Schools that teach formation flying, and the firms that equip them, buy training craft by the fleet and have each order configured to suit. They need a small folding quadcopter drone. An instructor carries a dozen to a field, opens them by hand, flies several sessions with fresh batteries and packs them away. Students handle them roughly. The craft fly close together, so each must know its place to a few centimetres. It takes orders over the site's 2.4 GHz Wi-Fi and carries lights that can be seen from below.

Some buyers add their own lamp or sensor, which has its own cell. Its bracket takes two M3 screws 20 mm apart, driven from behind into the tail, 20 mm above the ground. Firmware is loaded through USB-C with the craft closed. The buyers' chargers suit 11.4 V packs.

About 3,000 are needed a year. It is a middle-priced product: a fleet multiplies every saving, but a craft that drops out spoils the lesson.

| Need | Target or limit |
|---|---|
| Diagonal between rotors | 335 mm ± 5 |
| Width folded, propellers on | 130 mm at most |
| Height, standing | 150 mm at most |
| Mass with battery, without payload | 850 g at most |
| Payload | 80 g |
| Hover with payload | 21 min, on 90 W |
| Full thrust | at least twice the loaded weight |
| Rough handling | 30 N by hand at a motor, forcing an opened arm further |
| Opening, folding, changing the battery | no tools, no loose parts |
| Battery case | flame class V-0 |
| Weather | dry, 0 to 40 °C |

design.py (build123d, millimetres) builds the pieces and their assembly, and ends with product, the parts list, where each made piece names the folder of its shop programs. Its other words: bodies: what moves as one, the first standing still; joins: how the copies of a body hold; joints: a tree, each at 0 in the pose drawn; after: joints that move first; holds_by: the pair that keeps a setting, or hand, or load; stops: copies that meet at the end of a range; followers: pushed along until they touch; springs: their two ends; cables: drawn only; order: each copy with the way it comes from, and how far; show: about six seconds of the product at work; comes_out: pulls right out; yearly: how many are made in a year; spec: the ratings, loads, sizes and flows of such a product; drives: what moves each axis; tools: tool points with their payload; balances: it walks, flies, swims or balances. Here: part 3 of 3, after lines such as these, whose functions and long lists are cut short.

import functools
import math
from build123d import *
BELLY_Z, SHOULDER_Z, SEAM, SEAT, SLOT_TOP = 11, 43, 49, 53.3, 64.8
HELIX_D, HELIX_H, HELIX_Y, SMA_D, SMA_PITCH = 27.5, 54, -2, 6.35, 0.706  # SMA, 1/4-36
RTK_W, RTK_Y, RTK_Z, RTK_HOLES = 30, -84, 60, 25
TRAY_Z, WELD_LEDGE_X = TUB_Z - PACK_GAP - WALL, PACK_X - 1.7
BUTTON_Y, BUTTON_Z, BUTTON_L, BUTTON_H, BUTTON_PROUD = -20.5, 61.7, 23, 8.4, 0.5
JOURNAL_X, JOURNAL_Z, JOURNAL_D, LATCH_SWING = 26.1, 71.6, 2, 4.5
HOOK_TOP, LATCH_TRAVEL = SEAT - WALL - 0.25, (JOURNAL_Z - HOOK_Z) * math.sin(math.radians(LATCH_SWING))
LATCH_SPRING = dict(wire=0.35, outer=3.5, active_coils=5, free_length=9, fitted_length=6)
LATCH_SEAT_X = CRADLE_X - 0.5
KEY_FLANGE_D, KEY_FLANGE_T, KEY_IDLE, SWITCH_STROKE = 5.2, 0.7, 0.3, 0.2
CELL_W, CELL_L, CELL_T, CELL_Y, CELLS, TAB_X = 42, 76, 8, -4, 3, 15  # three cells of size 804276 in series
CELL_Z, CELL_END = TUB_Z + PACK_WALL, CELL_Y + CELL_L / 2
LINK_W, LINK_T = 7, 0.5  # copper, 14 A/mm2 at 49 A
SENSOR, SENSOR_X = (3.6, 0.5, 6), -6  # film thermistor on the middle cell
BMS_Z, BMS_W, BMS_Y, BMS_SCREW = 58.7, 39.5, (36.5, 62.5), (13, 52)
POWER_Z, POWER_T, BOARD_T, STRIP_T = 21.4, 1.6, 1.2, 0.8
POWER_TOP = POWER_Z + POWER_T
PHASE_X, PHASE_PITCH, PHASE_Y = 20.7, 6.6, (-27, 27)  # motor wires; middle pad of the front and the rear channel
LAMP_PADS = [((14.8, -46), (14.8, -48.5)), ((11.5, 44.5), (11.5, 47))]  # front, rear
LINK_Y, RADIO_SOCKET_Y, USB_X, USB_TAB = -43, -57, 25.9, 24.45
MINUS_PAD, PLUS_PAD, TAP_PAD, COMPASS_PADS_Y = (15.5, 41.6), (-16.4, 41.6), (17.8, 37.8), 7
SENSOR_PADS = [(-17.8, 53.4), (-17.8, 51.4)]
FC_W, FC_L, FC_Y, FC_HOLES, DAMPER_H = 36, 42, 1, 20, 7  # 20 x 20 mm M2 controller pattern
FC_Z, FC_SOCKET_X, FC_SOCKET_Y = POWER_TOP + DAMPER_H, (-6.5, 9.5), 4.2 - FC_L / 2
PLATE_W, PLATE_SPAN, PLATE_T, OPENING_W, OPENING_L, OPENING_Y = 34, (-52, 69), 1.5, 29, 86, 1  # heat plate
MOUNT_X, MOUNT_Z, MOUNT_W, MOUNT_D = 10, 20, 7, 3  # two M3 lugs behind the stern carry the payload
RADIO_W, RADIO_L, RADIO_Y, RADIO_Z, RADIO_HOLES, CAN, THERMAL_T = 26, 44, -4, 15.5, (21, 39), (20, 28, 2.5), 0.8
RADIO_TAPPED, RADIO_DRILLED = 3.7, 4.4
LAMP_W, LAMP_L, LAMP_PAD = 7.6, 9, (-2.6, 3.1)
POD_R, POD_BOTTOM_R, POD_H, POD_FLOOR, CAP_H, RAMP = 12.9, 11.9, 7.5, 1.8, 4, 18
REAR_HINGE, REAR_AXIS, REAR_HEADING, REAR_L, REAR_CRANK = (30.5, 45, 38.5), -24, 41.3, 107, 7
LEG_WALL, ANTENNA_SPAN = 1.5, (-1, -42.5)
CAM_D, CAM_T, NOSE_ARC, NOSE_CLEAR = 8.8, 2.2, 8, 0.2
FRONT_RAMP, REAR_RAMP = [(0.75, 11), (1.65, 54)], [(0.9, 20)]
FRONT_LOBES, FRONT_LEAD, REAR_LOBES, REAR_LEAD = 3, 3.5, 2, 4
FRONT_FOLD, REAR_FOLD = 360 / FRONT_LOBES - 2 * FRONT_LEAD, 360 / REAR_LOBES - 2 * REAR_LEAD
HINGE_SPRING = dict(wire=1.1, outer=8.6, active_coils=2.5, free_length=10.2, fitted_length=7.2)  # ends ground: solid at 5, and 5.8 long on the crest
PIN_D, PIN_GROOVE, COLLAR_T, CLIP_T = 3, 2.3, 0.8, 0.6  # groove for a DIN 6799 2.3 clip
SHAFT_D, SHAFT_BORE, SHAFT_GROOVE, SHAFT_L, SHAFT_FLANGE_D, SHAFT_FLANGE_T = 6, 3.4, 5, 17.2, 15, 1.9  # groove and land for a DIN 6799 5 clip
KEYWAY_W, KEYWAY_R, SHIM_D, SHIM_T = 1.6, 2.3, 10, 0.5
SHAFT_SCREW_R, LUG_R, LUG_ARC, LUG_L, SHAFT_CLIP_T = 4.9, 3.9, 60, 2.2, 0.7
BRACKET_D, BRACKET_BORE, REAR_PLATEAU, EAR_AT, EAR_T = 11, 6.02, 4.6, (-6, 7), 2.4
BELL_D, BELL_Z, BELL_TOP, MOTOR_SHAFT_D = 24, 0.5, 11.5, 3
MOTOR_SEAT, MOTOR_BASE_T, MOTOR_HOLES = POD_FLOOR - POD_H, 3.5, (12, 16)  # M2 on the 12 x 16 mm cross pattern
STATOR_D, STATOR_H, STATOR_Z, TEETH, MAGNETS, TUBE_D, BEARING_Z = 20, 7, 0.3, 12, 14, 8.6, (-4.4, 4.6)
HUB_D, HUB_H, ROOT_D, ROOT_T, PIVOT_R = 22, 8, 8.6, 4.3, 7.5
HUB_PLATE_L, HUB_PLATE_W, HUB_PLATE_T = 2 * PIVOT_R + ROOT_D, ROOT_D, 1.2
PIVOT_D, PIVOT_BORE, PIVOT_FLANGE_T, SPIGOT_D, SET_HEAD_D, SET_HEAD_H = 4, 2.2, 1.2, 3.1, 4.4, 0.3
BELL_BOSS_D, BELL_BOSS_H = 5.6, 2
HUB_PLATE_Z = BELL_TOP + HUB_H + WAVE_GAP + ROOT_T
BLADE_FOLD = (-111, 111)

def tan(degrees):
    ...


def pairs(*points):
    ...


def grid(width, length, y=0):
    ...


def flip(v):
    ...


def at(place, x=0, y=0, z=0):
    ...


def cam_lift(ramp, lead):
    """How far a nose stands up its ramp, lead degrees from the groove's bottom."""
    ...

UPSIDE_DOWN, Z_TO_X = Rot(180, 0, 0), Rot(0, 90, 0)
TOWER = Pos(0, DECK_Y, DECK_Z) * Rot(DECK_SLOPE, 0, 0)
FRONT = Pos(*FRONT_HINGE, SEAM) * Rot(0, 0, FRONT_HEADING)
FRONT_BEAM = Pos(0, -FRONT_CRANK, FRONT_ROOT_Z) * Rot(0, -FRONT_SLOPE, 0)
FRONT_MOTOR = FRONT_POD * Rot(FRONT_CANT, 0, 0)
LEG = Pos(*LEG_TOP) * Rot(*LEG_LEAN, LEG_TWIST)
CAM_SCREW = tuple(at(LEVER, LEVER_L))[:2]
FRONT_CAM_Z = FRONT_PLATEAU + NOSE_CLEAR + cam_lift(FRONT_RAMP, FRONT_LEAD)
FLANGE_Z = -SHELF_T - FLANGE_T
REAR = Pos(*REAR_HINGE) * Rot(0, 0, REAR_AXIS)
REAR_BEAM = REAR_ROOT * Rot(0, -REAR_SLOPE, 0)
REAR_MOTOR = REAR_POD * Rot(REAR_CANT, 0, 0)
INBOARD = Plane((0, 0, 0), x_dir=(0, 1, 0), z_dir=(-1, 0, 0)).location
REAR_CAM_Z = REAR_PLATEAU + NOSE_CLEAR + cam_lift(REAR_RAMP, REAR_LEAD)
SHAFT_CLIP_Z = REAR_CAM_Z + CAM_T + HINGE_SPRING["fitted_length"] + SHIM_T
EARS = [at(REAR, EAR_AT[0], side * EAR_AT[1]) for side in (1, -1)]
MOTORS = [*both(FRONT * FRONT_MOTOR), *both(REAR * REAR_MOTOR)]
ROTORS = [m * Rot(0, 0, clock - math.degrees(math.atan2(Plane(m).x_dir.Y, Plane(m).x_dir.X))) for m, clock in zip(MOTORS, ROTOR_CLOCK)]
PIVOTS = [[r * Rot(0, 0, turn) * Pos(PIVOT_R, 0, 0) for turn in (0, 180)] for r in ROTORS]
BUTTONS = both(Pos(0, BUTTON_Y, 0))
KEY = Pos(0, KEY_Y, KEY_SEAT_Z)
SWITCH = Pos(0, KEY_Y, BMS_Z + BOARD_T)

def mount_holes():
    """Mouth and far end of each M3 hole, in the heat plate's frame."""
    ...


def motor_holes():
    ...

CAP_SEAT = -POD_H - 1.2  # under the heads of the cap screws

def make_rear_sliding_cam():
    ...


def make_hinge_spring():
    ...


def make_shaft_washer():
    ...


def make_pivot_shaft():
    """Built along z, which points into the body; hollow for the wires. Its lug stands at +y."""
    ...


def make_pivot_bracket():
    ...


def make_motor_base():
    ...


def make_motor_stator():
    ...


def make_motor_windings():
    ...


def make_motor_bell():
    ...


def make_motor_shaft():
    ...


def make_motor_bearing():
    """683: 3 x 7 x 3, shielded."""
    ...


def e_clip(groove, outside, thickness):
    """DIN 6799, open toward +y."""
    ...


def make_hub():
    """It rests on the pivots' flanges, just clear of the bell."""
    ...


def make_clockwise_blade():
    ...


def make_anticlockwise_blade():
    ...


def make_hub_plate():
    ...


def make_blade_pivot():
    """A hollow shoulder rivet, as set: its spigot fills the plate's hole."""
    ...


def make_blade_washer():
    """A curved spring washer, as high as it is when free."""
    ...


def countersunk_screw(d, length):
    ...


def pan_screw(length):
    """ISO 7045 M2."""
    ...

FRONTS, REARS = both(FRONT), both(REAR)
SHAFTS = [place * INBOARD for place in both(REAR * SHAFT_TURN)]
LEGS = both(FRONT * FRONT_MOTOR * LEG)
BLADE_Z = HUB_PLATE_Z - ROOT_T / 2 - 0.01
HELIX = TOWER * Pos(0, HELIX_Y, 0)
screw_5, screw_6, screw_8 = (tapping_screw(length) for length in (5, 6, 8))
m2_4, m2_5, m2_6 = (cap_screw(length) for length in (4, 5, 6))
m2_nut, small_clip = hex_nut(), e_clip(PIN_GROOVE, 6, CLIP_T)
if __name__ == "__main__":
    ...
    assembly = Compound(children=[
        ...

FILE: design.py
        *[Pos(x, y, SEAM + FLANGE_Z) * UPSIDE_DOWN * screw_6 for x, y in pairs(CAM_SCREW)],  # Cam screw
        *[place * make_pivot_bracket() for place in REARS],  # Pivot bracket
        *[Pos(x, y, REAR_HINGE[2] + EAR_T / 2) * screw_8 for x, y in pairs(*((e.X, e.Y) for e in EARS))],  # Bracket screw
        *[place * make_pivot_shaft() for place in SHAFTS],  # Pivot shaft
        *[place * Pos(x, y, -0.12) * countersunk_screw(1.7, 6) for place in SHAFTS for x, y in pairs((SHAFT_SCREW_R, 0))],  # Shaft screw
        *[place * Pos(0, 0, REAR_CAM_Z) * make_rear_sliding_cam() for place in SHAFTS],  # Rear sliding cam
        *[place * Pos(0, 0, SHAFT_CLIP_Z - SHIM_T) * make_shaft_washer() for place in SHAFTS],  # Shaft washer
        *[place * INBOARD * Pos(0, 0, SHAFT_CLIP_Z) * e_clip(SHAFT_GROOVE, 11, SHAFT_CLIP_T) for place in REARS],  # Shaft clip
        *[place * Pos(0, 0, z + CAM_T) * make_hinge_spring() for places, z in ((FRONTS, FRONT_CAM_Z), (SHAFTS, REAR_CAM_Z)) for place in places],  # Hinge spring
        *[place * make_motor_base() for place in MOTORS],  # Motor base
        *[place * make_motor_stator() for place in MOTORS],  # Motor stator
        *[place * make_motor_windings() for place in MOTORS],  # Motor windings
        *[place * Pos(0, 0, z) * make_motor_bearing() for place in MOTORS for z in BEARING_Z],  # Motor bearing
        *[place * make_motor_bell() for place in ROTORS],  # Motor bell
        *[place * make_motor_shaft() for place in ROTORS],  # Motor shaft
        *[place * Pos(0, 0, BEARING_Z[0] - CLIP_T) * small_clip for place in ROTORS],  # Motor clip
        *[place * Pos(x, y, -POD_H) * UPSIDE_DOWN * m2_5 for place in MOTORS for x, y in motor_holes()[:2]],  # Motor screw
        *[place * Pos(x, y, CAP_SEAT) * UPSIDE_DOWN * m2_6 for place in MOTORS for x, y in motor_holes()[2:]],  # Cap screw
        *[place * Pos(0, 0, BELL_TOP) * make_hub() for place in ROTORS],  # Hub

        *[place * Pos(0, 0, BELL_TOP + HUB_H) * make_blade_washer() for places in PIVOTS for place in places],  # Blade washer
        *[place * Pos(0, 0, BLADE_Z) * make_clockwise_blade() for place in PIVOTS[0] + PIVOTS[3]],  # Clockwise blade
        *[place * Pos(0, 0, BLADE_Z) * make_anticlockwise_blade() for place in PIVOTS[1] + PIVOTS[2]],  # Anticlockwise blade
        *[place * Pos(0, 0, HUB_PLATE_Z) * make_hub_plate() for place in ROTORS],  # Hub plate
        *[place * Pos(0, 0, BELL_TOP + BELL_BOSS_H) * make_blade_pivot() for places in PIVOTS for place in places],  # Blade pivot
        *[place * Pos(0, 0, HUB_PLATE_Z + HUB_PLATE_T + SET_HEAD_H) * pan_screw(16) for places in PIVOTS for place in places],  # Propeller screw
    ])

# ---- Product
CORNERS = ["left front", "right front", "left rear", "right rear"]
ARMS, SPINNERS, CAMS = ([f"{corner} {what}" for corner in CORNERS] for what in ("arm", "rotor", "cam"))
ARM_COPIES = [f"{corner.capitalize()} arm-1" for corner in CORNERS]
COVERS = ["Front arm cover-1", "Front arm cover-2", "Rear arm cover-1", "Rear arm cover-2"]
CAPS = ["Left leg-1", "Right leg-1", "Pod cap-1", "Pod cap-2"]
SLIDING_CAMS = ["Front sliding cam-1", "Front sliding cam-2", "Rear sliding cam-1", "Rear sliding cam-2"]
FIXED_CAMS = ["Front fixed cam-1", "Front fixed cam-2", "Pivot bracket-1", "Pivot bracket-2"]
BLADE_COPIES = [[f"{hand} blade-{first + k}" for k in (0, 1)] for hand, first in (("Clockwise", 1), ("Anticlockwise", 1), ("Anticlockwise", 3), ("Clockwise", 3))]
SPIN = (-1, 1, 1, -1)
SIDES = ("left", "right")
UP, DOWN = [0, 0, 1], [0, 0, -1]
WHITE, STEEL = "white plastic", "stainless steel"
TACTILE = "top-push tactile switch 4.2 x 2.8 x 1.9, 2 N, 0.2 mm stroke"
MOTOR = "brushless outrunner motor 2007, 1300 rpm/V, 11.4 V 12 A"


def xyz(v):
    return [round(c, 3) for c in v]


def along(place, x=0, y=0, z=1):
    return xyz(at(place, x, y, z) - place.position)


def some(name, count, first=1):
    return [f"{name}-{first + k}" for k in range(count)]


def two(name, k):
    return some(name, 2, 2 * k + 1)


def made(name, material, finish, **more):
    return {name: dict(folder=name.lower().replace(" ", "_"), material=material, finish=finish, **more)}


def bought(name, what, finish, material, grams, **more):
    return {name: dict(bought=what, finish=finish, material=material, grams=grams, **more)}


def standard(what, *names):
    return {name: dict(bought=what) for name in names}


def thread(d, pitch, start, end, male=False):
    return {"male": male, "d": d, "pitch": pitch, "from": list(start), "to": list(end)}


def tapped(places, z0, z1):
    return [thread(2, 0.4, (x, y, z0), (x, y, z1)) for x, y in places]


def motor_fixed(k):
    return [f"Motor {part}-{k + 1}" for part in ("base", "stator", "windings")] + two("Motor bearing", k)


def motor_turning(k):
    return [f"Motor {part}-{k + 1}" for part in ("bell", "shaft", "clip")]


def arm_copies(k):
    if k < 2:
        own = [f"{name}-{k + 1}" for name in ("Leg antenna", "Leg pad", "Hinge pin", "Pin clip")]
    else:
        own = [f"{name}-{k - 1}" for name in ("Pivot shaft", "Shaft washer", "Shaft clip")] + two("Shaft screw", k - 2)
    return [ARM_COPIES[k], COVERS[k], CAPS[k], f"Lamp board-{k + 1}", f"Hinge spring-{k + 1}", *motor_fixed(k), *two("Motor screw", k), *two("Cap screw", k), *own]


def lengthwise(k):
    """The turn of a rotor that lays its blades along the arm, for folding."""
    bar, beam_way = Plane(ROTORS[k]).x_dir, Plane(MOTORS[k]).x_dir
    return round((bar.get_signed_angle(beam_way, Plane(MOTORS[k]).z_dir) + 90) % 180 - 90)


def corner_joints(k):
    corner, front, hinge = CORNERS[k], k < 2, (FRONTS + SHAFTS)[k]
    ramp, lead = (FRONT_RAMP, FRONT_LEAD) if front else (REAR_RAMP, REAR_LEAD)
    axis, lift = along(hinge), round(cam_lift(ramp, lead), 2)
    first = {f"{corner} spin": lengthwise(k)}
    if front:
        first |= {f"{CORNERS[k + 2]} spin": lengthwise(k + 2), f"{CORNERS[k + 2]} fold": REAR_FOLD}
    joints = [{"name": f"{corner} fold", "type": "hinge", "on": "frame", "moves": ARMS[k], "at": xyz(hinge.position), "axis": [c * (-1) ** k for c in axis],
               "range": [0, FRONT_FOLD if front else REAR_FOLD], "holds_by": [SLIDING_CAMS[k], FIXED_CAMS[k]], "after": first, "lifted": True},
              {"name": f"{corner} detent", "type": "slide", "on": ARMS[k], "moves": CAMS[k], "at": xyz(hinge.position), "axis": axis, "range": [-lift, round(ramp[-1][0] - lift + 0.05, 2)]},
              {"name": f"{corner} spin", "type": "hinge", "on": ARMS[k], "moves": SPINNERS[k], "at": xyz(MOTORS[k].position), "axis": along(MOTORS[k])}]
    return joints + [{"name": f"{corner} blade pivot {n + 1}", "type": "hinge", "on": SPINNERS[k], "moves": f"{corner} blade {n + 1}", "at": xyz(at(pivot, z=BLADE_Z)),
                      "axis": along(pivot, z=-SPIN[k]), "range": list(BLADE_FOLD), "holds_by": [two("Blade washer", k)[n], BLADE_COPIES[k][n]]} for n, pivot in enumerate(PIVOTS[k])]


def hinge_spring(k):
    hinge, foot = (FRONTS + SHAFTS)[k], (FRONT_CAM_Z if k < 2 else REAR_CAM_Z) + CAM_T
    return {"copy": f"Hinge spring-{k + 1}", "from": [CAMS[k], xyz(at(hinge, z=foot))], "to": [ARMS[k], xyz(at(hinge, z=foot + HINGE_SPRING["fitted_length"]))]}


def cable(d, colour, corners, body="frame"):
    """A lead through its corners, each rounded; a corner is a point, or (body, point)."""
    corners = [(c[0], Vector(c[1])) if isinstance(c, tuple) and isinstance(c[0], str) else (body, Vector(c)) for c in corners]
    legs = [b[1] - a[1] for a, b in zip(corners, corners[1:])]
    cuts = [0, *((4 * d + 1) * tan(a.get_angle(b) / 2) + 0.8 for a, b in zip(legs, legs[1:])), 0]
    fits = [min(1, leg.length / (a + b + 1e-6)) for leg, a, b in zip(legs, cuts, cuts[1:])]
    cuts = [0, *(cut * min(a, b) for cut, a, b in zip(cuts[1:], fits, fits[1:])), 0]
    through = []
    for k, leg in enumerate(legs):
        heading = leg.normalized()
        ends = [(corners[k][0], corners[k][1] + heading * cuts[k]), (corners[k + 1][0], corners[k + 1][1] - heading * cuts[k + 1])]
        through += [[on, xyz(point), xyz(heading)] for on, point in (ends if leg.length - cuts[k] - cuts[k + 1] > 0.4 else [ends[k == len(legs) - 1]])]
    return {"d": d, "finish": f"{colour} plastic", "through": through}


def beside(path, across, up):
    """One wire of a loom: the loom's corners, set off sideways and upward without twist."""
    legs = [(b[1] - a[1]).normalized() for a, b in zip(path, path[1:])]
    side = Vector(0, 0, 1).cross(legs[0]).normalized()
    shifts = [side * across + legs[0].cross(side) * up]
    for a, b in zip(legs, legs[1:]):
        shifts.append(shifts[-1] - (a + b) * (shifts[-1].dot(b) / (1 + a.dot(b))))
    mitres = [shifts[0], *(s - a * (s.dot(b) / (1 + a.dot(b))) for s, a, b in zip(shifts, legs, legs[1:])), shifts[-1]]
    return [(on, point + shift) for (on, point), shift in zip(path, mitres)]


def arm_cables(k):
    """Three phases and two lamp leads from the pod through the hinge to the power board; in front, the antenna's coax too."""
    front, arm = k < 2, ARMS[k]
    hinge, beam_place, motor = (FRONT, FRONT * FRONT_BEAM, FRONT * FRONT_MOTOR) if front else (REAR, REAR * REAR_BEAM, REAR * REAR_MOTOR)
    loom = [(arm, at(motor, -8.2, 0, -4)), (arm, at(motor, -18, 0, -4)), (arm, at(beam_place, REAR_L - 30, 0, -0.5))]
    if front:
        bight = [("frame", Vector(19.5, -86, 54)), ("frame", Vector(18, -86, 39))]  # pays out what the folding arm winds round its eye
        loom += [(arm, at(beam_place, 16, -1.6, 0)), (arm, at(beam_place, -1, -1.6, 0)), ("frame", Vector(19.5, -69.5, 56)), *bight, ("frame", Vector(18, -57, 35)), ("frame", Vector(18, -46, 33))]
    else:
        loom += [(arm, at(hinge, REAR_CRANK - 1.8)), ("frame", at(hinge, -SHAFT_L - 7)), ("frame", Vector(6.5, 47.5, 35)), ("frame", Vector(14.1, 45.5, 31.5)), ("frame", Vector(14.1, 40.5, 30.5)), ("frame", Vector(15.3, 37, 30.5))]
    wires = [beside(loom, math.cos(math.radians(a)) * 0.9, math.sin(math.radians(a)) * 0.9) for a in (90, 210, 330)]
    pads = [(PHASE_X, PHASE_Y[not front] + n * PHASE_PITCH * (1 if front else -1)) for n in (-1, 0, 1)]
    wires.sort(key=lambda wire: wire[-1][1].Z)
    leads = [(1.2, "black", wire + [("frame", Vector(*pad_at, 27.8 + n * front * 1.6)), ("frame", Vector(*pad_at, POWER_TOP))]) for n, (wire, pad_at) in enumerate(zip(wires, pads))]
    for side, colour, pad_at in zip((1, -1), ("red", "white"), LAMP_PADS[not front]):
        y = side * LAMP_PAD[1]
        start = [(arm, at(motor, LAMP_PAD[0], y, -POD_H - STRIP_T - 0.3)), (arm, at(motor, -8.4, y * 0.93, -POD_H - 1.2)), (arm, at(motor, -12, y * 0.8, -4.6))]
        wire = beside(loom, -side * 1.1, 0.65)[2:-1 if front else -3]
        leads.append((0.7, colour, start + wire + [("frame", Vector(*pad_at, 28)), ("frame", Vector(*pad_at, POWER_TOP))]))
    if front:
        feed = FRONT * FRONT_MOTOR * LEG
        start = [(arm, at(feed, 0, -1, ANTENNA_SPAN[0] - 2)), (arm, at(feed, 0, -1, 3.9)), (arm, at(motor, -8, -0.5, -10.6)), (arm, at(motor, -10.6, -0.3, -5.6))]
        radio = (6, RADIO_Y - RADIO_L / 2 + 0.7, RADIO_Z + 2.5)
        leads.append((0.8, "grey", start + beside(loom, 0, -1.7)[1:-3] + [("frame", Vector(14, -83, 37)), ("frame", Vector(14, -69, radio[2])), ("frame", Vector(6, -56, radio[2])), ("frame", Vector(radio))]))
    return [cable(d, colour, [(on, flip(point) if k % 2 else point) for on, point in corners]) for d, colour, corners in leads]


def body_cables():
    socket_y, fc_top, under = FC_Y + FC_SOCKET_Y, FC_Z + BOARD_T, RADIO_Z + 2.5
    rtk_socket, low_tab, high_tab = RTK_Y + RTK_W / 2 - 2.5, CELL_Z + CELL_T / 2 + 1.8, CELL_Z + (CELLS - 0.5) * CELL_T + 1
    level, bms_top, sensor_top = TRAY_Z - 1.5, BMS_Z + BOARD_T, CELL_Z + 1.5 * CELL_T + SENSOR[2] / 2
    service_loop = [(FC_SOCKET_X[1], -104, level), (-9, -104, level), (0, rtk_socket, level)]  # lets the top shell be lifted and laid aside
    # the compass lead and the helix's coax are plugged in before the receiver is screwed to the shell, and then lie in loops
    compass_z, coax_z = RTK_Z + POWER_T + 1.7, RTK_Z - 1.4
    compass_loop = [(7.5, RTK_Y, 67), (7.5, RTK_Y + 11, 67), (-7.5, RTK_Y + 11, 65), (-7.5, RTK_Y - 11, compass_z), (0, RTK_Y - 11, compass_z)]
    coax_loop = [(0, -119, coax_z), (15, -119, coax_z), (15, -104, coax_z)]
    return [cable(1, "grey", [(FC_SOCKET_X[0], socket_y, fc_top), (FC_SOCKET_X[0], socket_y, level), (0, LINK_Y, level), (0, LINK_Y, POWER_TOP)]),
            cable(1.8, "black", [(FC_SOCKET_X[1], socket_y, fc_top), (FC_SOCKET_X[1], socket_y, level), *service_loop, (0, rtk_socket, RTK_Z - 4.2)]),
            cable(1, "grey", [(0, RADIO_SOCKET_Y, POWER_TOP), (0, RADIO_SOCKET_Y, 33), (0, RADIO_SOCKET_Y - 11, 33), (0, RADIO_SOCKET_Y - 11, under), (0, RADIO_Y - RADIO_L / 2 + 0.35, under)]),
            cable(1, "grey", [at(TOWER, 0, COMPASS_PADS_Y), at(TOWER, 0, COMPASS_PADS_Y, -5.5), *compass_loop, (0, RTK_Y - 2.15, compass_z)]),
            cable(1.37, "grey", [at(HELIX, z=-6), at(HELIX, z=-13), *coax_loop, (1.1, RTK_Y - RTK_W / 2 + 1.8, coax_z)]),
            cable(2.4, "black", [(TAB_X, CELL_END + 0.4, low_tab), (*MINUS_PAD, low_tab), (*MINUS_PAD, BMS_Z)], "battery"),
            cable(2.4, "red", [(-TAB_X, CELL_END + 0.4, high_tab), (*PLUS_PAD, high_tab), (*PLUS_PAD, bms_top)], "battery"),
            *[cable(0.7, "white", [(side * TAP_PAD[0], CELL_END + 0.4 + LINK_T, z), (side * TAP_PAD[0], TAP_PAD[1], z), (side * TAP_PAD[0], TAP_PAD[1], end)], "battery")
              for side, z, end in ((-1, BMS_Z - 4, BMS_Z), (1, bms_top + 4, bms_top))],
            *[cable(0.5, "yellow", [(SENSOR_X + side, CELL_END + 0.3, sensor_top), (SENSOR_X + side, CELL_END + 0.3, bms_top + 4), (*pad_at, bms_top + 4), (*pad_at, bms_top)], "battery")
              for side, pad_at in zip((1, -1), SENSOR_PADS)]]


def put(copies, direction=None, travel=20, **more):
    return {"put": [copies] if isinstance(copies, str) else copies, **({"from": direction, "travel": travel} if direction else {}), **more}


def group(name, *steps):
    return {"group": name, "steps": list(steps)}


def arm_steps(k):
    """An arm is built aside: cover, motor, lamp, then its leg or cap."""
    motor, n = MOTORS[k], k + 1
    under = along(motor, z=-1)
    steps = [put(ARM_COPIES[k]), put(COVERS[k], DOWN), put(motor_fixed(k) + motor_turning(k), along(motor), 30), put(two("Motor screw", k), under), put(f"Lamp board-{n}", under)]
    if k < 2:
        leg = group(f"{SIDES[k]} leg", put(CAPS[k]), put(f"Leg antenna-{n}", along(LEGS[k]), 50), put(f"Leg pad-{n}", DOWN))
        steps += [leg, put(f"@{SIDES[k]} leg", under), put(two("Cap screw", k), under, 8)]
    else:
        inward = along(SHAFTS[k - 2])
        steps += [put(CAPS[k], under), put(two("Cap screw", k), under), put(f"Pivot shaft-{k - 1}", inward), put(two("Shaft screw", k - 2), inward, 25)]
    return group(ARMS[k], *steps)


def rear_hinge_steps(side):
    k, n, inward = side + 2, side + 1, Vector(along(SHAFTS[side]))
    way_in = lambda far: [xyz(inward * far), [0, 0, 40]]
    return [put(f"Pivot bracket-{n}", path=way_in(2.2)), put([f"Bracket screw-{n}", f"Bracket screw-{n + 2}"], UP), arm_steps(k), put(f"@{ARMS[k]}", xyz(-inward), 30),
            put(SLIDING_CAMS[k], path=way_in(14)), put(f"Hinge spring-{k + 1}", path=way_in(11)), put(f"Shaft washer-{n}", path=way_in(5.5)), put(f"Shaft clip-{n}", UP, 30)]


def front_hinge_steps(k):
    n, name = k + 1, f"{SIDES[k]} cartridge"
    cartridge = group(name, put(f"Hinge pin-{n}"), put(f"Hinge spring-{n}", DOWN, 25), put(SLIDING_CAMS[k], DOWN), put(FIXED_CAMS[k], DOWN), put(f"Pin clip-{n}", along(FRONTS[k], 0, -1, 0)))
    return [arm_steps(k), put(f"@{ARMS[k]}", UP, 30), cartridge, put(f"@{name}", DOWN, 60), put(f"Cam screw-{n}", DOWN)]


def propeller_steps(k):
    """A propeller is riveted aside, and screwed to its motor."""
    up, name = along(MOTORS[k]), f"{CORNERS[k]} propeller"
    unit = group(name, put(f"Hub-{k + 1}"), put(two("Blade washer", k), up), put(BLADE_COPIES[k], up), put(f"Hub plate-{k + 1}", up), put(two("Blade pivot", k), along(MOTORS[k], z=-1)))
    return [unit, put(f"@{name}", up), put(two("Propeller screw", k), up)]


def craft_steps():
    return [
        put("Frame-1"), put(some("Skid pad", 2), DOWN),
        group("boards", put("Power board-1"), put(["USB socket-1", "Battery plug-1"], UP), put(some("Damper", 4), UP), put(some("Damper nut", 4), DOWN), put("Flight controller-1", UP), put(some("Controller screw", 4), UP)),
        put("@boards", path=[[-1.2, 0, 0], [0, 0, 50]]), put(some("Board screw", 4), UP, 40),
        *rear_hinge_steps(0), *rear_hinge_steps(1), *front_hinge_steps(0), *front_hinge_steps(1), put(some("Staking", 4), in_place="poured"),
        group("belly", put("Heat plate-1"), put(["Thermal pad-1", *some("Bridge pad", 4)], UP), put("Radio-1", UP), put(some("Radio screw", 4), UP)),
        put("@belly", DOWN, 25), put(some("Plate screw", 4), DOWN), put("Nose panel-1", UP, 50),
        group("top", put("Top shell-1"),
              group("antenna", put("Compass board-1"), put(some("Tower nut", 4), along(TOWER)), put("SMA jack-1", along(TOWER, z=-1)), put("SMA nut-1", along(TOWER)),
                    put("Helix antenna-1", along(TOWER)), put("Tower-1", along(TOWER), 70)),
              put("@antenna", along(TOWER)), put(some("Tower screw", 4), along(TOWER, z=-1), 30),
              put("RTK receiver-1", DOWN), put(some("Receiver screw", 4), DOWN)),
        put("@top", UP, 40), put(some("Tail screw", 2), UP), put(["Left hinge cover-1", "Right hinge cover-1"], DOWN, 45), put(some("Shoulder screw", 2), DOWN),
        *[step for k in range(4) for step in propeller_steps(k)],
    ]


def folds(corners, share):
    return {f"{CORNERS[k]} fold": share * (FRONT_FOLD if k < 2 else REAR_FOLD) for k in corners}


def spins(turns):
    return {f"{corner} spin": lengthwise(k) + 360 * turns * SPIN[k] for k, corner in enumerate(CORNERS)}


def blades(angle):
    return {f"{corner} blade pivot {n}": angle for corner in CORNERS for n in (1, 2)}


product = {
    "name": "Swarm training quadcopter",
    "yearly": 3000,
    "pieces": {
        **made("Frame", "PC-ABS", WHITE), **made("Top shell", "PC-ABS", WHITE), **made("Tower", "ASA", WHITE), **made("Nose panel", "PC", "#55585c plastic"),
        **made("Left hinge cover", "PC-ABS", WHITE), **made("Right hinge cover", "PC-ABS", WHITE), **made("Skid pad", "rubber EPDM", "grey rubber"),
        **made("Heat plate", "aluminium A380", "aluminium",
               threads=tapped(grid(*RADIO_HOLES, RADIO_Y), RADIO_Z - BELLY_Z, RADIO_Z - BELLY_Z - RADIO_TAPPED) + [thread(MOUNT_D, 0.5, *ends) for ends in mount_holes()]),
        **made("Battery lid", "PC V0", WHITE), **made("Battery tub", "PC V0", WHITE), **made("Battery button", "PBT V0", WHITE),
        **made("Latch spring", "spring steel", "zinc steel"), **made("Power key", "PBT V0", "black plastic"), **made("Light guide", "PC V0", "#b9bcc0 plastic"), **made("Cell foam", "foam", "black foam"),
        **{name: piece for copy in ARM_COPIES for name, piece in made(copy[:-2], "PA6-GF30", WHITE).items()},
        **made("Front arm cover", "PA6-GF30", WHITE), **made("Rear arm cover", "PA6-GF30", WHITE),
        **made("Left leg", "PC", WHITE), **made("Right leg", "PC", WHITE), **made("Pod cap", "PC", WHITE), **made("Leg pad", "rubber EPDM", "grey rubber"),
        **made("Front fixed cam", "stainless steel 420", STEEL), **made("Front sliding cam", "stainless steel 420", STEEL), **made("Rear sliding cam", "stainless steel 420", STEEL),
        **made("Pivot bracket", "stainless steel 420", "blackened steel"), **made("Pivot shaft", "stainless steel 420", "blackened steel"),
        **made("Hinge pin", "stainless steel 303", STEEL), **made("Hinge spring", "spring steel", "zinc steel"),
        **made("Hub", "PA6-GF30", WHITE), **made("Clockwise blade", "PA6-GF30", WHITE), **made("Anticlockwise blade", "PA6-GF30", WHITE),
        **made("Hub plate", "aluminium 5052-H32", "#26282b anodised aluminium"),
        **made("Blade pivot", "cold-heading steel C10C", "zinc steel", set=True),
        **{name: piece for board_name in ("Power board", "Flight controller", "Battery board", "Compass board", "Lamp board", "Leg antenna") for name, piece in made(board_name, "FR4", "green").items()},
        **bought("Motor base", MOTOR, "black anodised aluminium", "aluminium", 2.5, threads=tapped(motor_holes(), MOTOR_SEAT, MOTOR_SEAT + MOTOR_BASE_T)),
        **bought("Motor stator", MOTOR, "steel", "steel", 7.5), **bought("Motor windings", MOTOR, "copper", "copper", 5), **bought("Motor bearing", MOTOR, "steel", "steel", 0.45),
        **bought("Motor bell", MOTOR, "#4a4c50 anodised aluminium", "aluminium", 9.7, threads=tapped(pairs((PIVOT_R, 0)), BELL_TOP + BELL_BOSS_H, BELL_TOP - 3)),
        **bought("Motor shaft", MOTOR, "chrome", "steel", 1.7), **bought("Motor clip", MOTOR, "steel", "steel", 0.1),
        **bought("Cell", "lithium polymer pouch cell 804276, 3.8 V 3300 mAh, 15 C", "aluminium", "lithium polymer", 58),
        **bought("Power switch", TACTILE, "steel", "steel", 0.03), **bought("Switch knob", TACTILE, "black plastic", "PA6", 0.01),
        **bought("Cell link", "nickel-plated copper cell strip 7 x 0.5", "steel", "copper", 0.35),
        **bought("Cell thermistor", "film NTC thermistor 10k with leads", "yellow plastic", "PET", 0.05),
        **bought("Battery socket", "eight-blade receptacle with ears, V-0 housing, 2.5 mm pitch, 20 A a blade", "black plastic", "PA6", 3.5),
        **bought("Battery plug", "raised eight-blade header, 2.5 mm pitch, 20 A a blade", "black plastic", "PA6", 7),
        **bought("Blade washer", "curved spring washer 4.1 x 7.5 x 0.1", "steel", "stainless spring steel 301", 0.025, flexible=True),
        **bought("Shaft washer", "shim washer 6 x 10 x 0.5", "steel", "steel", 0.2),
        **bought("USB socket", "USB-C receptacle, 16 pins", "blackened steel", "steel", 0.8),
        **bought("Radio", "Wi-Fi radio module with two antenna ports, 5 V 2 W", "steel", "FR4", 9),
        **bought("Thermal pad", "thermal gap pad 19 x 27 x 1", "blue rubber", "silicone", 1.2), **bought("Bridge pad", "thermal gap pad 4 x 12 x 1", "blue rubber", "silicone", 0.12),
        **bought("Staking", "neutral-cure silicone staking compound", "white rubber", "silicone", 0.2),
        **bought("RTK receiver", "dual-band RTK GNSS receiver, 5 V 0.8 W", "steel", "FR4", 10),
        **bought("Helix antenna", "dual-band GNSS helix antenna with SMA plug", "black plastic", "PC", 18, threads=[thread(SMA_D, SMA_PITCH, (0, 0, 0), (0, 0, 6))]),
        **bought("SMA jack", "SMA bulkhead jack on 1.37 mm coax", "brass", "brass", 2.8, threads=[thread(SMA_D, SMA_PITCH, (0, 0, 0), (0, 0, 8.5), True)]),
        **bought("SMA nut", "SMA bulkhead nut 1/4-36", "brass", "brass", 0.4, threads=[thread(SMA_D, SMA_PITCH, (0, 0, 0), (0, 0, 1.8))]),
        **bought("Tower nut", "surface-mount solder nut M2, 2 high", "tin", "steel", 0.2, threads=tapped([(0, 0)], -1.4, 2)),
        **bought("Damper", "silicone anti-vibration standoff M2, 5 x 7", "blue rubber", "silicone", 0.5,
                 threads=[thread(2, 0.4, (0, 0, 0), (0, 0, -4), True), *tapped([(0, 0)], DAMPER_H, DAMPER_H - 3.5)]),
        **{name: piece for kind, length in (("Shaft", 6), ("Socket", 5))
           for name, piece in bought(f"{kind} screw", f"countersunk thread-forming screw 1.7 x {length}", "steel", "steel", 0.1, threads=[thread(1.7, -0.64, (0, 0, -0.85), (0, 0, -length), True)]).items()},
        **standard("TAPPING 2x6", "Tail screw", "Plate screw", "Board screw", "Receiver screw", "Cam screw"), **standard("TAPPING 2x5", "Battery screw"), **standard("ISO7045 M2x16", "Propeller screw"),
        **standard("TAPPING 2x8", "Shoulder screw", "Bracket screw"), **standard("ISO4762 M2x4", "Radio screw", "Controller screw"), **standard("ISO4762 M2x5", "Motor screw", "Tower screw"),
        **standard("ISO4762 M2x6", "Cap screw"), **standard("ISO4032 M2", "Damper nut"), **standard("DIN6799 2.3", "Pin clip"), **standard("DIN6799 5", "Shaft clip"),
    },
    "bodies": {
        "frame": ["Frame-1"],
        **{ARMS[k]: arm_copies(k) for k in range(4)},
        **{CAMS[k]: [SLIDING_CAMS[k]] for k in range(4)},
        **{SPINNERS[k]: [*motor_turning(k), f"Hub-{k + 1}", f"Hub plate-{k + 1}", *two("Blade pivot", k), *two("Blade washer", k), *two("Propeller screw", k)] for k in range(4)},
        **{f"{CORNERS[k]} blade {n + 1}": [copy] for k in range(4) for n, copy in enumerate(BLADE_COPIES[k])},
        "battery": ["Battery lid-1", "Battery tub-1", *some("Cell", CELLS), *some("Cell link", 2), "Cell foam-1", "Battery board-1", "Battery socket-1", *some("Battery screw", 2),
                    *some("Socket screw", 2), "Cell thermistor-1", "Power switch-1", "Light guide-1", *some("Latch spring", 2)],
        "key": ["Power key-1"], "knob": ["Switch knob-1"],
        **{f"{side} button": [f"Battery button-{n + 1}"] for n, side in enumerate(SIDES)},
    },
    "joins": [
        *[[cover, arm, "weld"] for cover, arm in zip(COVERS, ARM_COPIES)], *[[f"Lamp board-{k + 1}", arm, "glue"] for k, arm in enumerate(ARM_COPIES)],
        *[[f"{name}-{n + 1}", CAPS[n], "glue"] for name in ("Leg antenna", "Leg pad") for n in (0, 1)], *[[copy, "Frame-1", "glue"] for copy in (*some("Skid pad", 2), "Nose panel-1")],
        ["Tower-1", "Compass board-1", "glue"], *[[copy, "Compass board-1", "solder"] for copy in some("Tower nut", 4)],
        ["Thermal pad-1", "Heat plate-1", "glue"], ["USB socket-1", "Power board-1", "solder"], ["Battery socket-1", "Battery board-1", "solder"], ["Battery tub-1", "Battery lid-1", "weld"],
        *[[copy, "Power board-1", "glue"] for copy in some("Staking", 4)], *[[copy, "Heat plate-1", "glue"] for copy in some("Bridge pad", 4)], ["Battery plug-1", "Power board-1", "solder"],
        *[[f"Hinge pin-{k + 1}", ARM_COPIES[k], "press"] for k in (0, 1)],
        *[[pivot, f"{name}-{k + 1}", how] for k in range(4) for pivot in two("Blade pivot", k) for name, how in (("Hub", "press"), ("Hub plate", "stake"))],
        ["Cell-1", "Battery tub-1", "glue"], ["Cell-2", "Cell-1", "glue"], ["Cell-3", "Cell-2", "glue"], ["Cell foam-1", "Cell-3", "glue"], ["Cell thermistor-1", "Cell-2", "glue"],
        *[[f"Cell link-{n}", f"Cell-{n + k}", "solder"] for n in (1, 2) for k in (0, 1)], ["Power switch-1", "Battery board-1", "solder"], ["Light guide-1", "Battery lid-1", "glue"],
    ],
    # A blade folds until its neck nears the hub's post, and its washer keeps it there; in flight their own pull, 130 N at top speed, holds them out
    "joints": [
        *[joint for k in range(4) for joint in corner_joints(k)],
        {"name": "battery lift", "type": "slide", "on": "frame", "moves": "battery", "at": [0, 0, SEAT], "axis": UP, "range": [0, 30], "comes_out": True, "holds_by": ["Battery button-1", "Top shell-1"],
         "after": {f"{side} release": LATCH_SWING for side in SIDES}},
        *[{"name": f"{side} release", "type": "hinge", "on": "battery", "moves": f"{side} button", "at": xyz(at(place, JOURNAL_X, 0, JOURNAL_Z)), "axis": along(place, 0, 1, 0),
           "range": [0, LATCH_SWING]} for side, place in zip(SIDES, BUTTONS)],
        {"name": "power key", "type": "slide", "on": "battery", "moves": "key", "at": xyz(KEY.position), "axis": DOWN, "range": [0, KEY_IDLE + SWITCH_STROKE]},
        {"name": "switch", "type": "slide", "on": "battery", "moves": "knob", "at": xyz(at(SWITCH, z=0.7)), "axis": DOWN, "range": [0, SWITCH_STROKE]},
    ],
    "stops": [
        *[{"joint": f"{CORNERS[k]} fold", "at": end, "between": [ARM_COPIES[k], stop]} for k in (0, 1) for end, stop in ((0, FIXED_CAMS[k]), (FRONT_FOLD, "Top shell-1"))],
        *[{"joint": f"{CORNERS[k]} fold", "at": end, "between": [f"Pivot shaft-{k - 1}", FIXED_CAMS[k]]} for k in (2, 3) for end in (0, REAR_FOLD)],
        *[{"joint": f"{side} release", "at": end, "between": [f"Battery button-{n + 1}", stop]} for n, side in enumerate(SIDES) for end, stop in ((0, "Battery lid-1"), (LATCH_SWING, "Battery tub-1"))],
        *[{"joint": "power key", "at": end, "between": ["Power key-1", stop]} for end, stop in ((0, "Battery lid-1"), (KEY_IDLE + SWITCH_STROKE, "Switch knob-1"))],
    ],
    "followers": [*[{"joint": f"{CORNERS[k]} detent", "between": [SLIDING_CAMS[k], FIXED_CAMS[k]], "toward": -1} for k in range(4)],
                  {"joint": "switch", "between": ["Switch knob-1", "Power key-1"], "toward": -1}],
    "springs": [
        *[hinge_spring(k) for k in range(4)],
        *[{"copy": f"Latch spring-{n + 1}", "from": ["battery", xyz(at(place, LATCH_SEAT_X, 0, BUTTON_Z))],
           "to": [f"{SIDES[n]} button", xyz(at(place, LATCH_SEAT_X + LATCH_SPRING["fitted_length"], 0, BUTTON_Z))]} for n, place in enumerate(BUTTONS)],
    ],
    "drives": [{"joint": f"{CORNERS[k]} spin", "by": [f"Motor stator-{k + 1}", f"Motor bell-{k + 1}"], "rated": 0.05, "peak": 0.085, "speed": 54000} for k in range(4)],
    # A lamp or sensor with its own cell is screwed to the two M3 lugs behind the stern, clear of floor, fins, battery and propellers
    "tools": [{"on": "Heat plate-1", "at": [0, PLATE_SPAN[1], MOUNT_Z], "payload_kg": 0.08}],
    "balances": True,
    # Rails and what hangs on them:
    #   11.4 V, 8 A in hover and 49 A for seconds: three cells -> two 14 AWG leads -> battery board (three 20 A fuses side by side against a short, cell monitor with
    #   over-current trip on two Kelvin-tapped shunts, switch, gauge; a thermistor on the middle cell) -> blade connector, three 20 A blades a pole -> power board (660 uF and a surge clamp)
    #   two more blades carry the pack's one-wire data (cell voltages, temperature, warnings) through the power board to the flight controller; a transistor in the pack blocks the line while the switch is open
    #   each motor: its own three half bridges with gate drivers and a sensorless controller on the power board, 12 A at most, braked electrically, by three 22 AWG FEP wires through the arm; no encoder
    #   5 V, 2 A, from the power board's converter: the radio (flat lead), the flight controller (15-way flat lead) and, through that, the RTK receiver (six-way lead)
    #   5 V from a second, fused converter: four lamps (two wires each, switched by the controller), so that a chafed lamp wire stops nothing else
    #   3.3 V on the flight controller for processor, gyroscope and barometer, and from the receiver for the compass
    #   USB-C service port: its data lines pass a TVS array at the socket, and go on through the flat lead to the flight controller
    #   coax: helix -> RTK receiver; each leg antenna -> radio. Stop: the motors are cut by radio or watchdog. The power key wakes the pack and switches it on and off, with the rotors at rest; no motor starts within 5 s of it
    "cables": [*[lead for k in range(4) for lead in arm_cables(k)], *body_cables()],
    "order": [
        put("Battery lid-1"), put("Light guide-1", DOWN, 25), put("Power key-1", DOWN, 25),
        *[put(f"{name}-{n + 1}", path=[along(place, -8, 0, 0), [0, 0, -25]]) for name in ("Battery button", "Latch spring") for n, place in enumerate(BUTTONS)],
        # Cells, socket and board are wired in the open tub; the socket's pins are soldered last, when both are screwed down
        group("cells", put("Battery tub-1"), *[put(copy, UP, 35) for copy in some("Cell", CELLS)], put([*some("Cell link", 2), "Cell thermistor-1"], UP, 30), put("Cell foam-1", UP),
              put("Battery socket-1", UP), put(some("Socket screw", 2), DOWN),
              group("manager", put("Battery board-1"), put(["Power switch-1", "Switch knob-1"], UP)), put("@manager", UP), put(some("Battery screw", 2), UP)),
        put("@cells", DOWN, 35),
        group("craft", *craft_steps()),
        put("@craft", DOWN, 100, aside={f"Battery button-{n + 1}": along(place, 0.2 - LATCH_TRAVEL, 0, 0) for n, place in enumerate(BUTTONS)}),
    ],
    "show": [
        {"move": spins(0), "seconds": 0.4}, {"move": folds((2, 3), 1), "seconds": 0.8}, {"move": folds((0, 1), 1), "seconds": 0.7},
        {"move": folds((0, 1), 0), "seconds": 0.7}, {"move": folds((2, 3), 0), "seconds": 0.8}, {"move": blades(60), "seconds": 0.4},
        {"move": spins(1) | blades(0), "seconds": 0.7}, {"light": True, "seconds": 0.2}, {"move": spins(7), "seconds": 2, "steady": True},
    ],
    "spec": {"grams": 750, "volts": 11.4, "watts": 90, "run_hours": 0.35,
             # full thrust, and a hand that forces an arm against its stop; the right side mirrors the left
             "loads": [*[{"on": f"Hub plate-{k + 1}", "newtons": 4.5, "way": along(MOTORS[k])} for k in (0, 2)],
                       *[{"on": f"Motor base-{k + 1}", "newtons": 30, "way": push} for k, push in ((0, along(FRONT, 0, -1, 0)), (2, UP))]]},
}
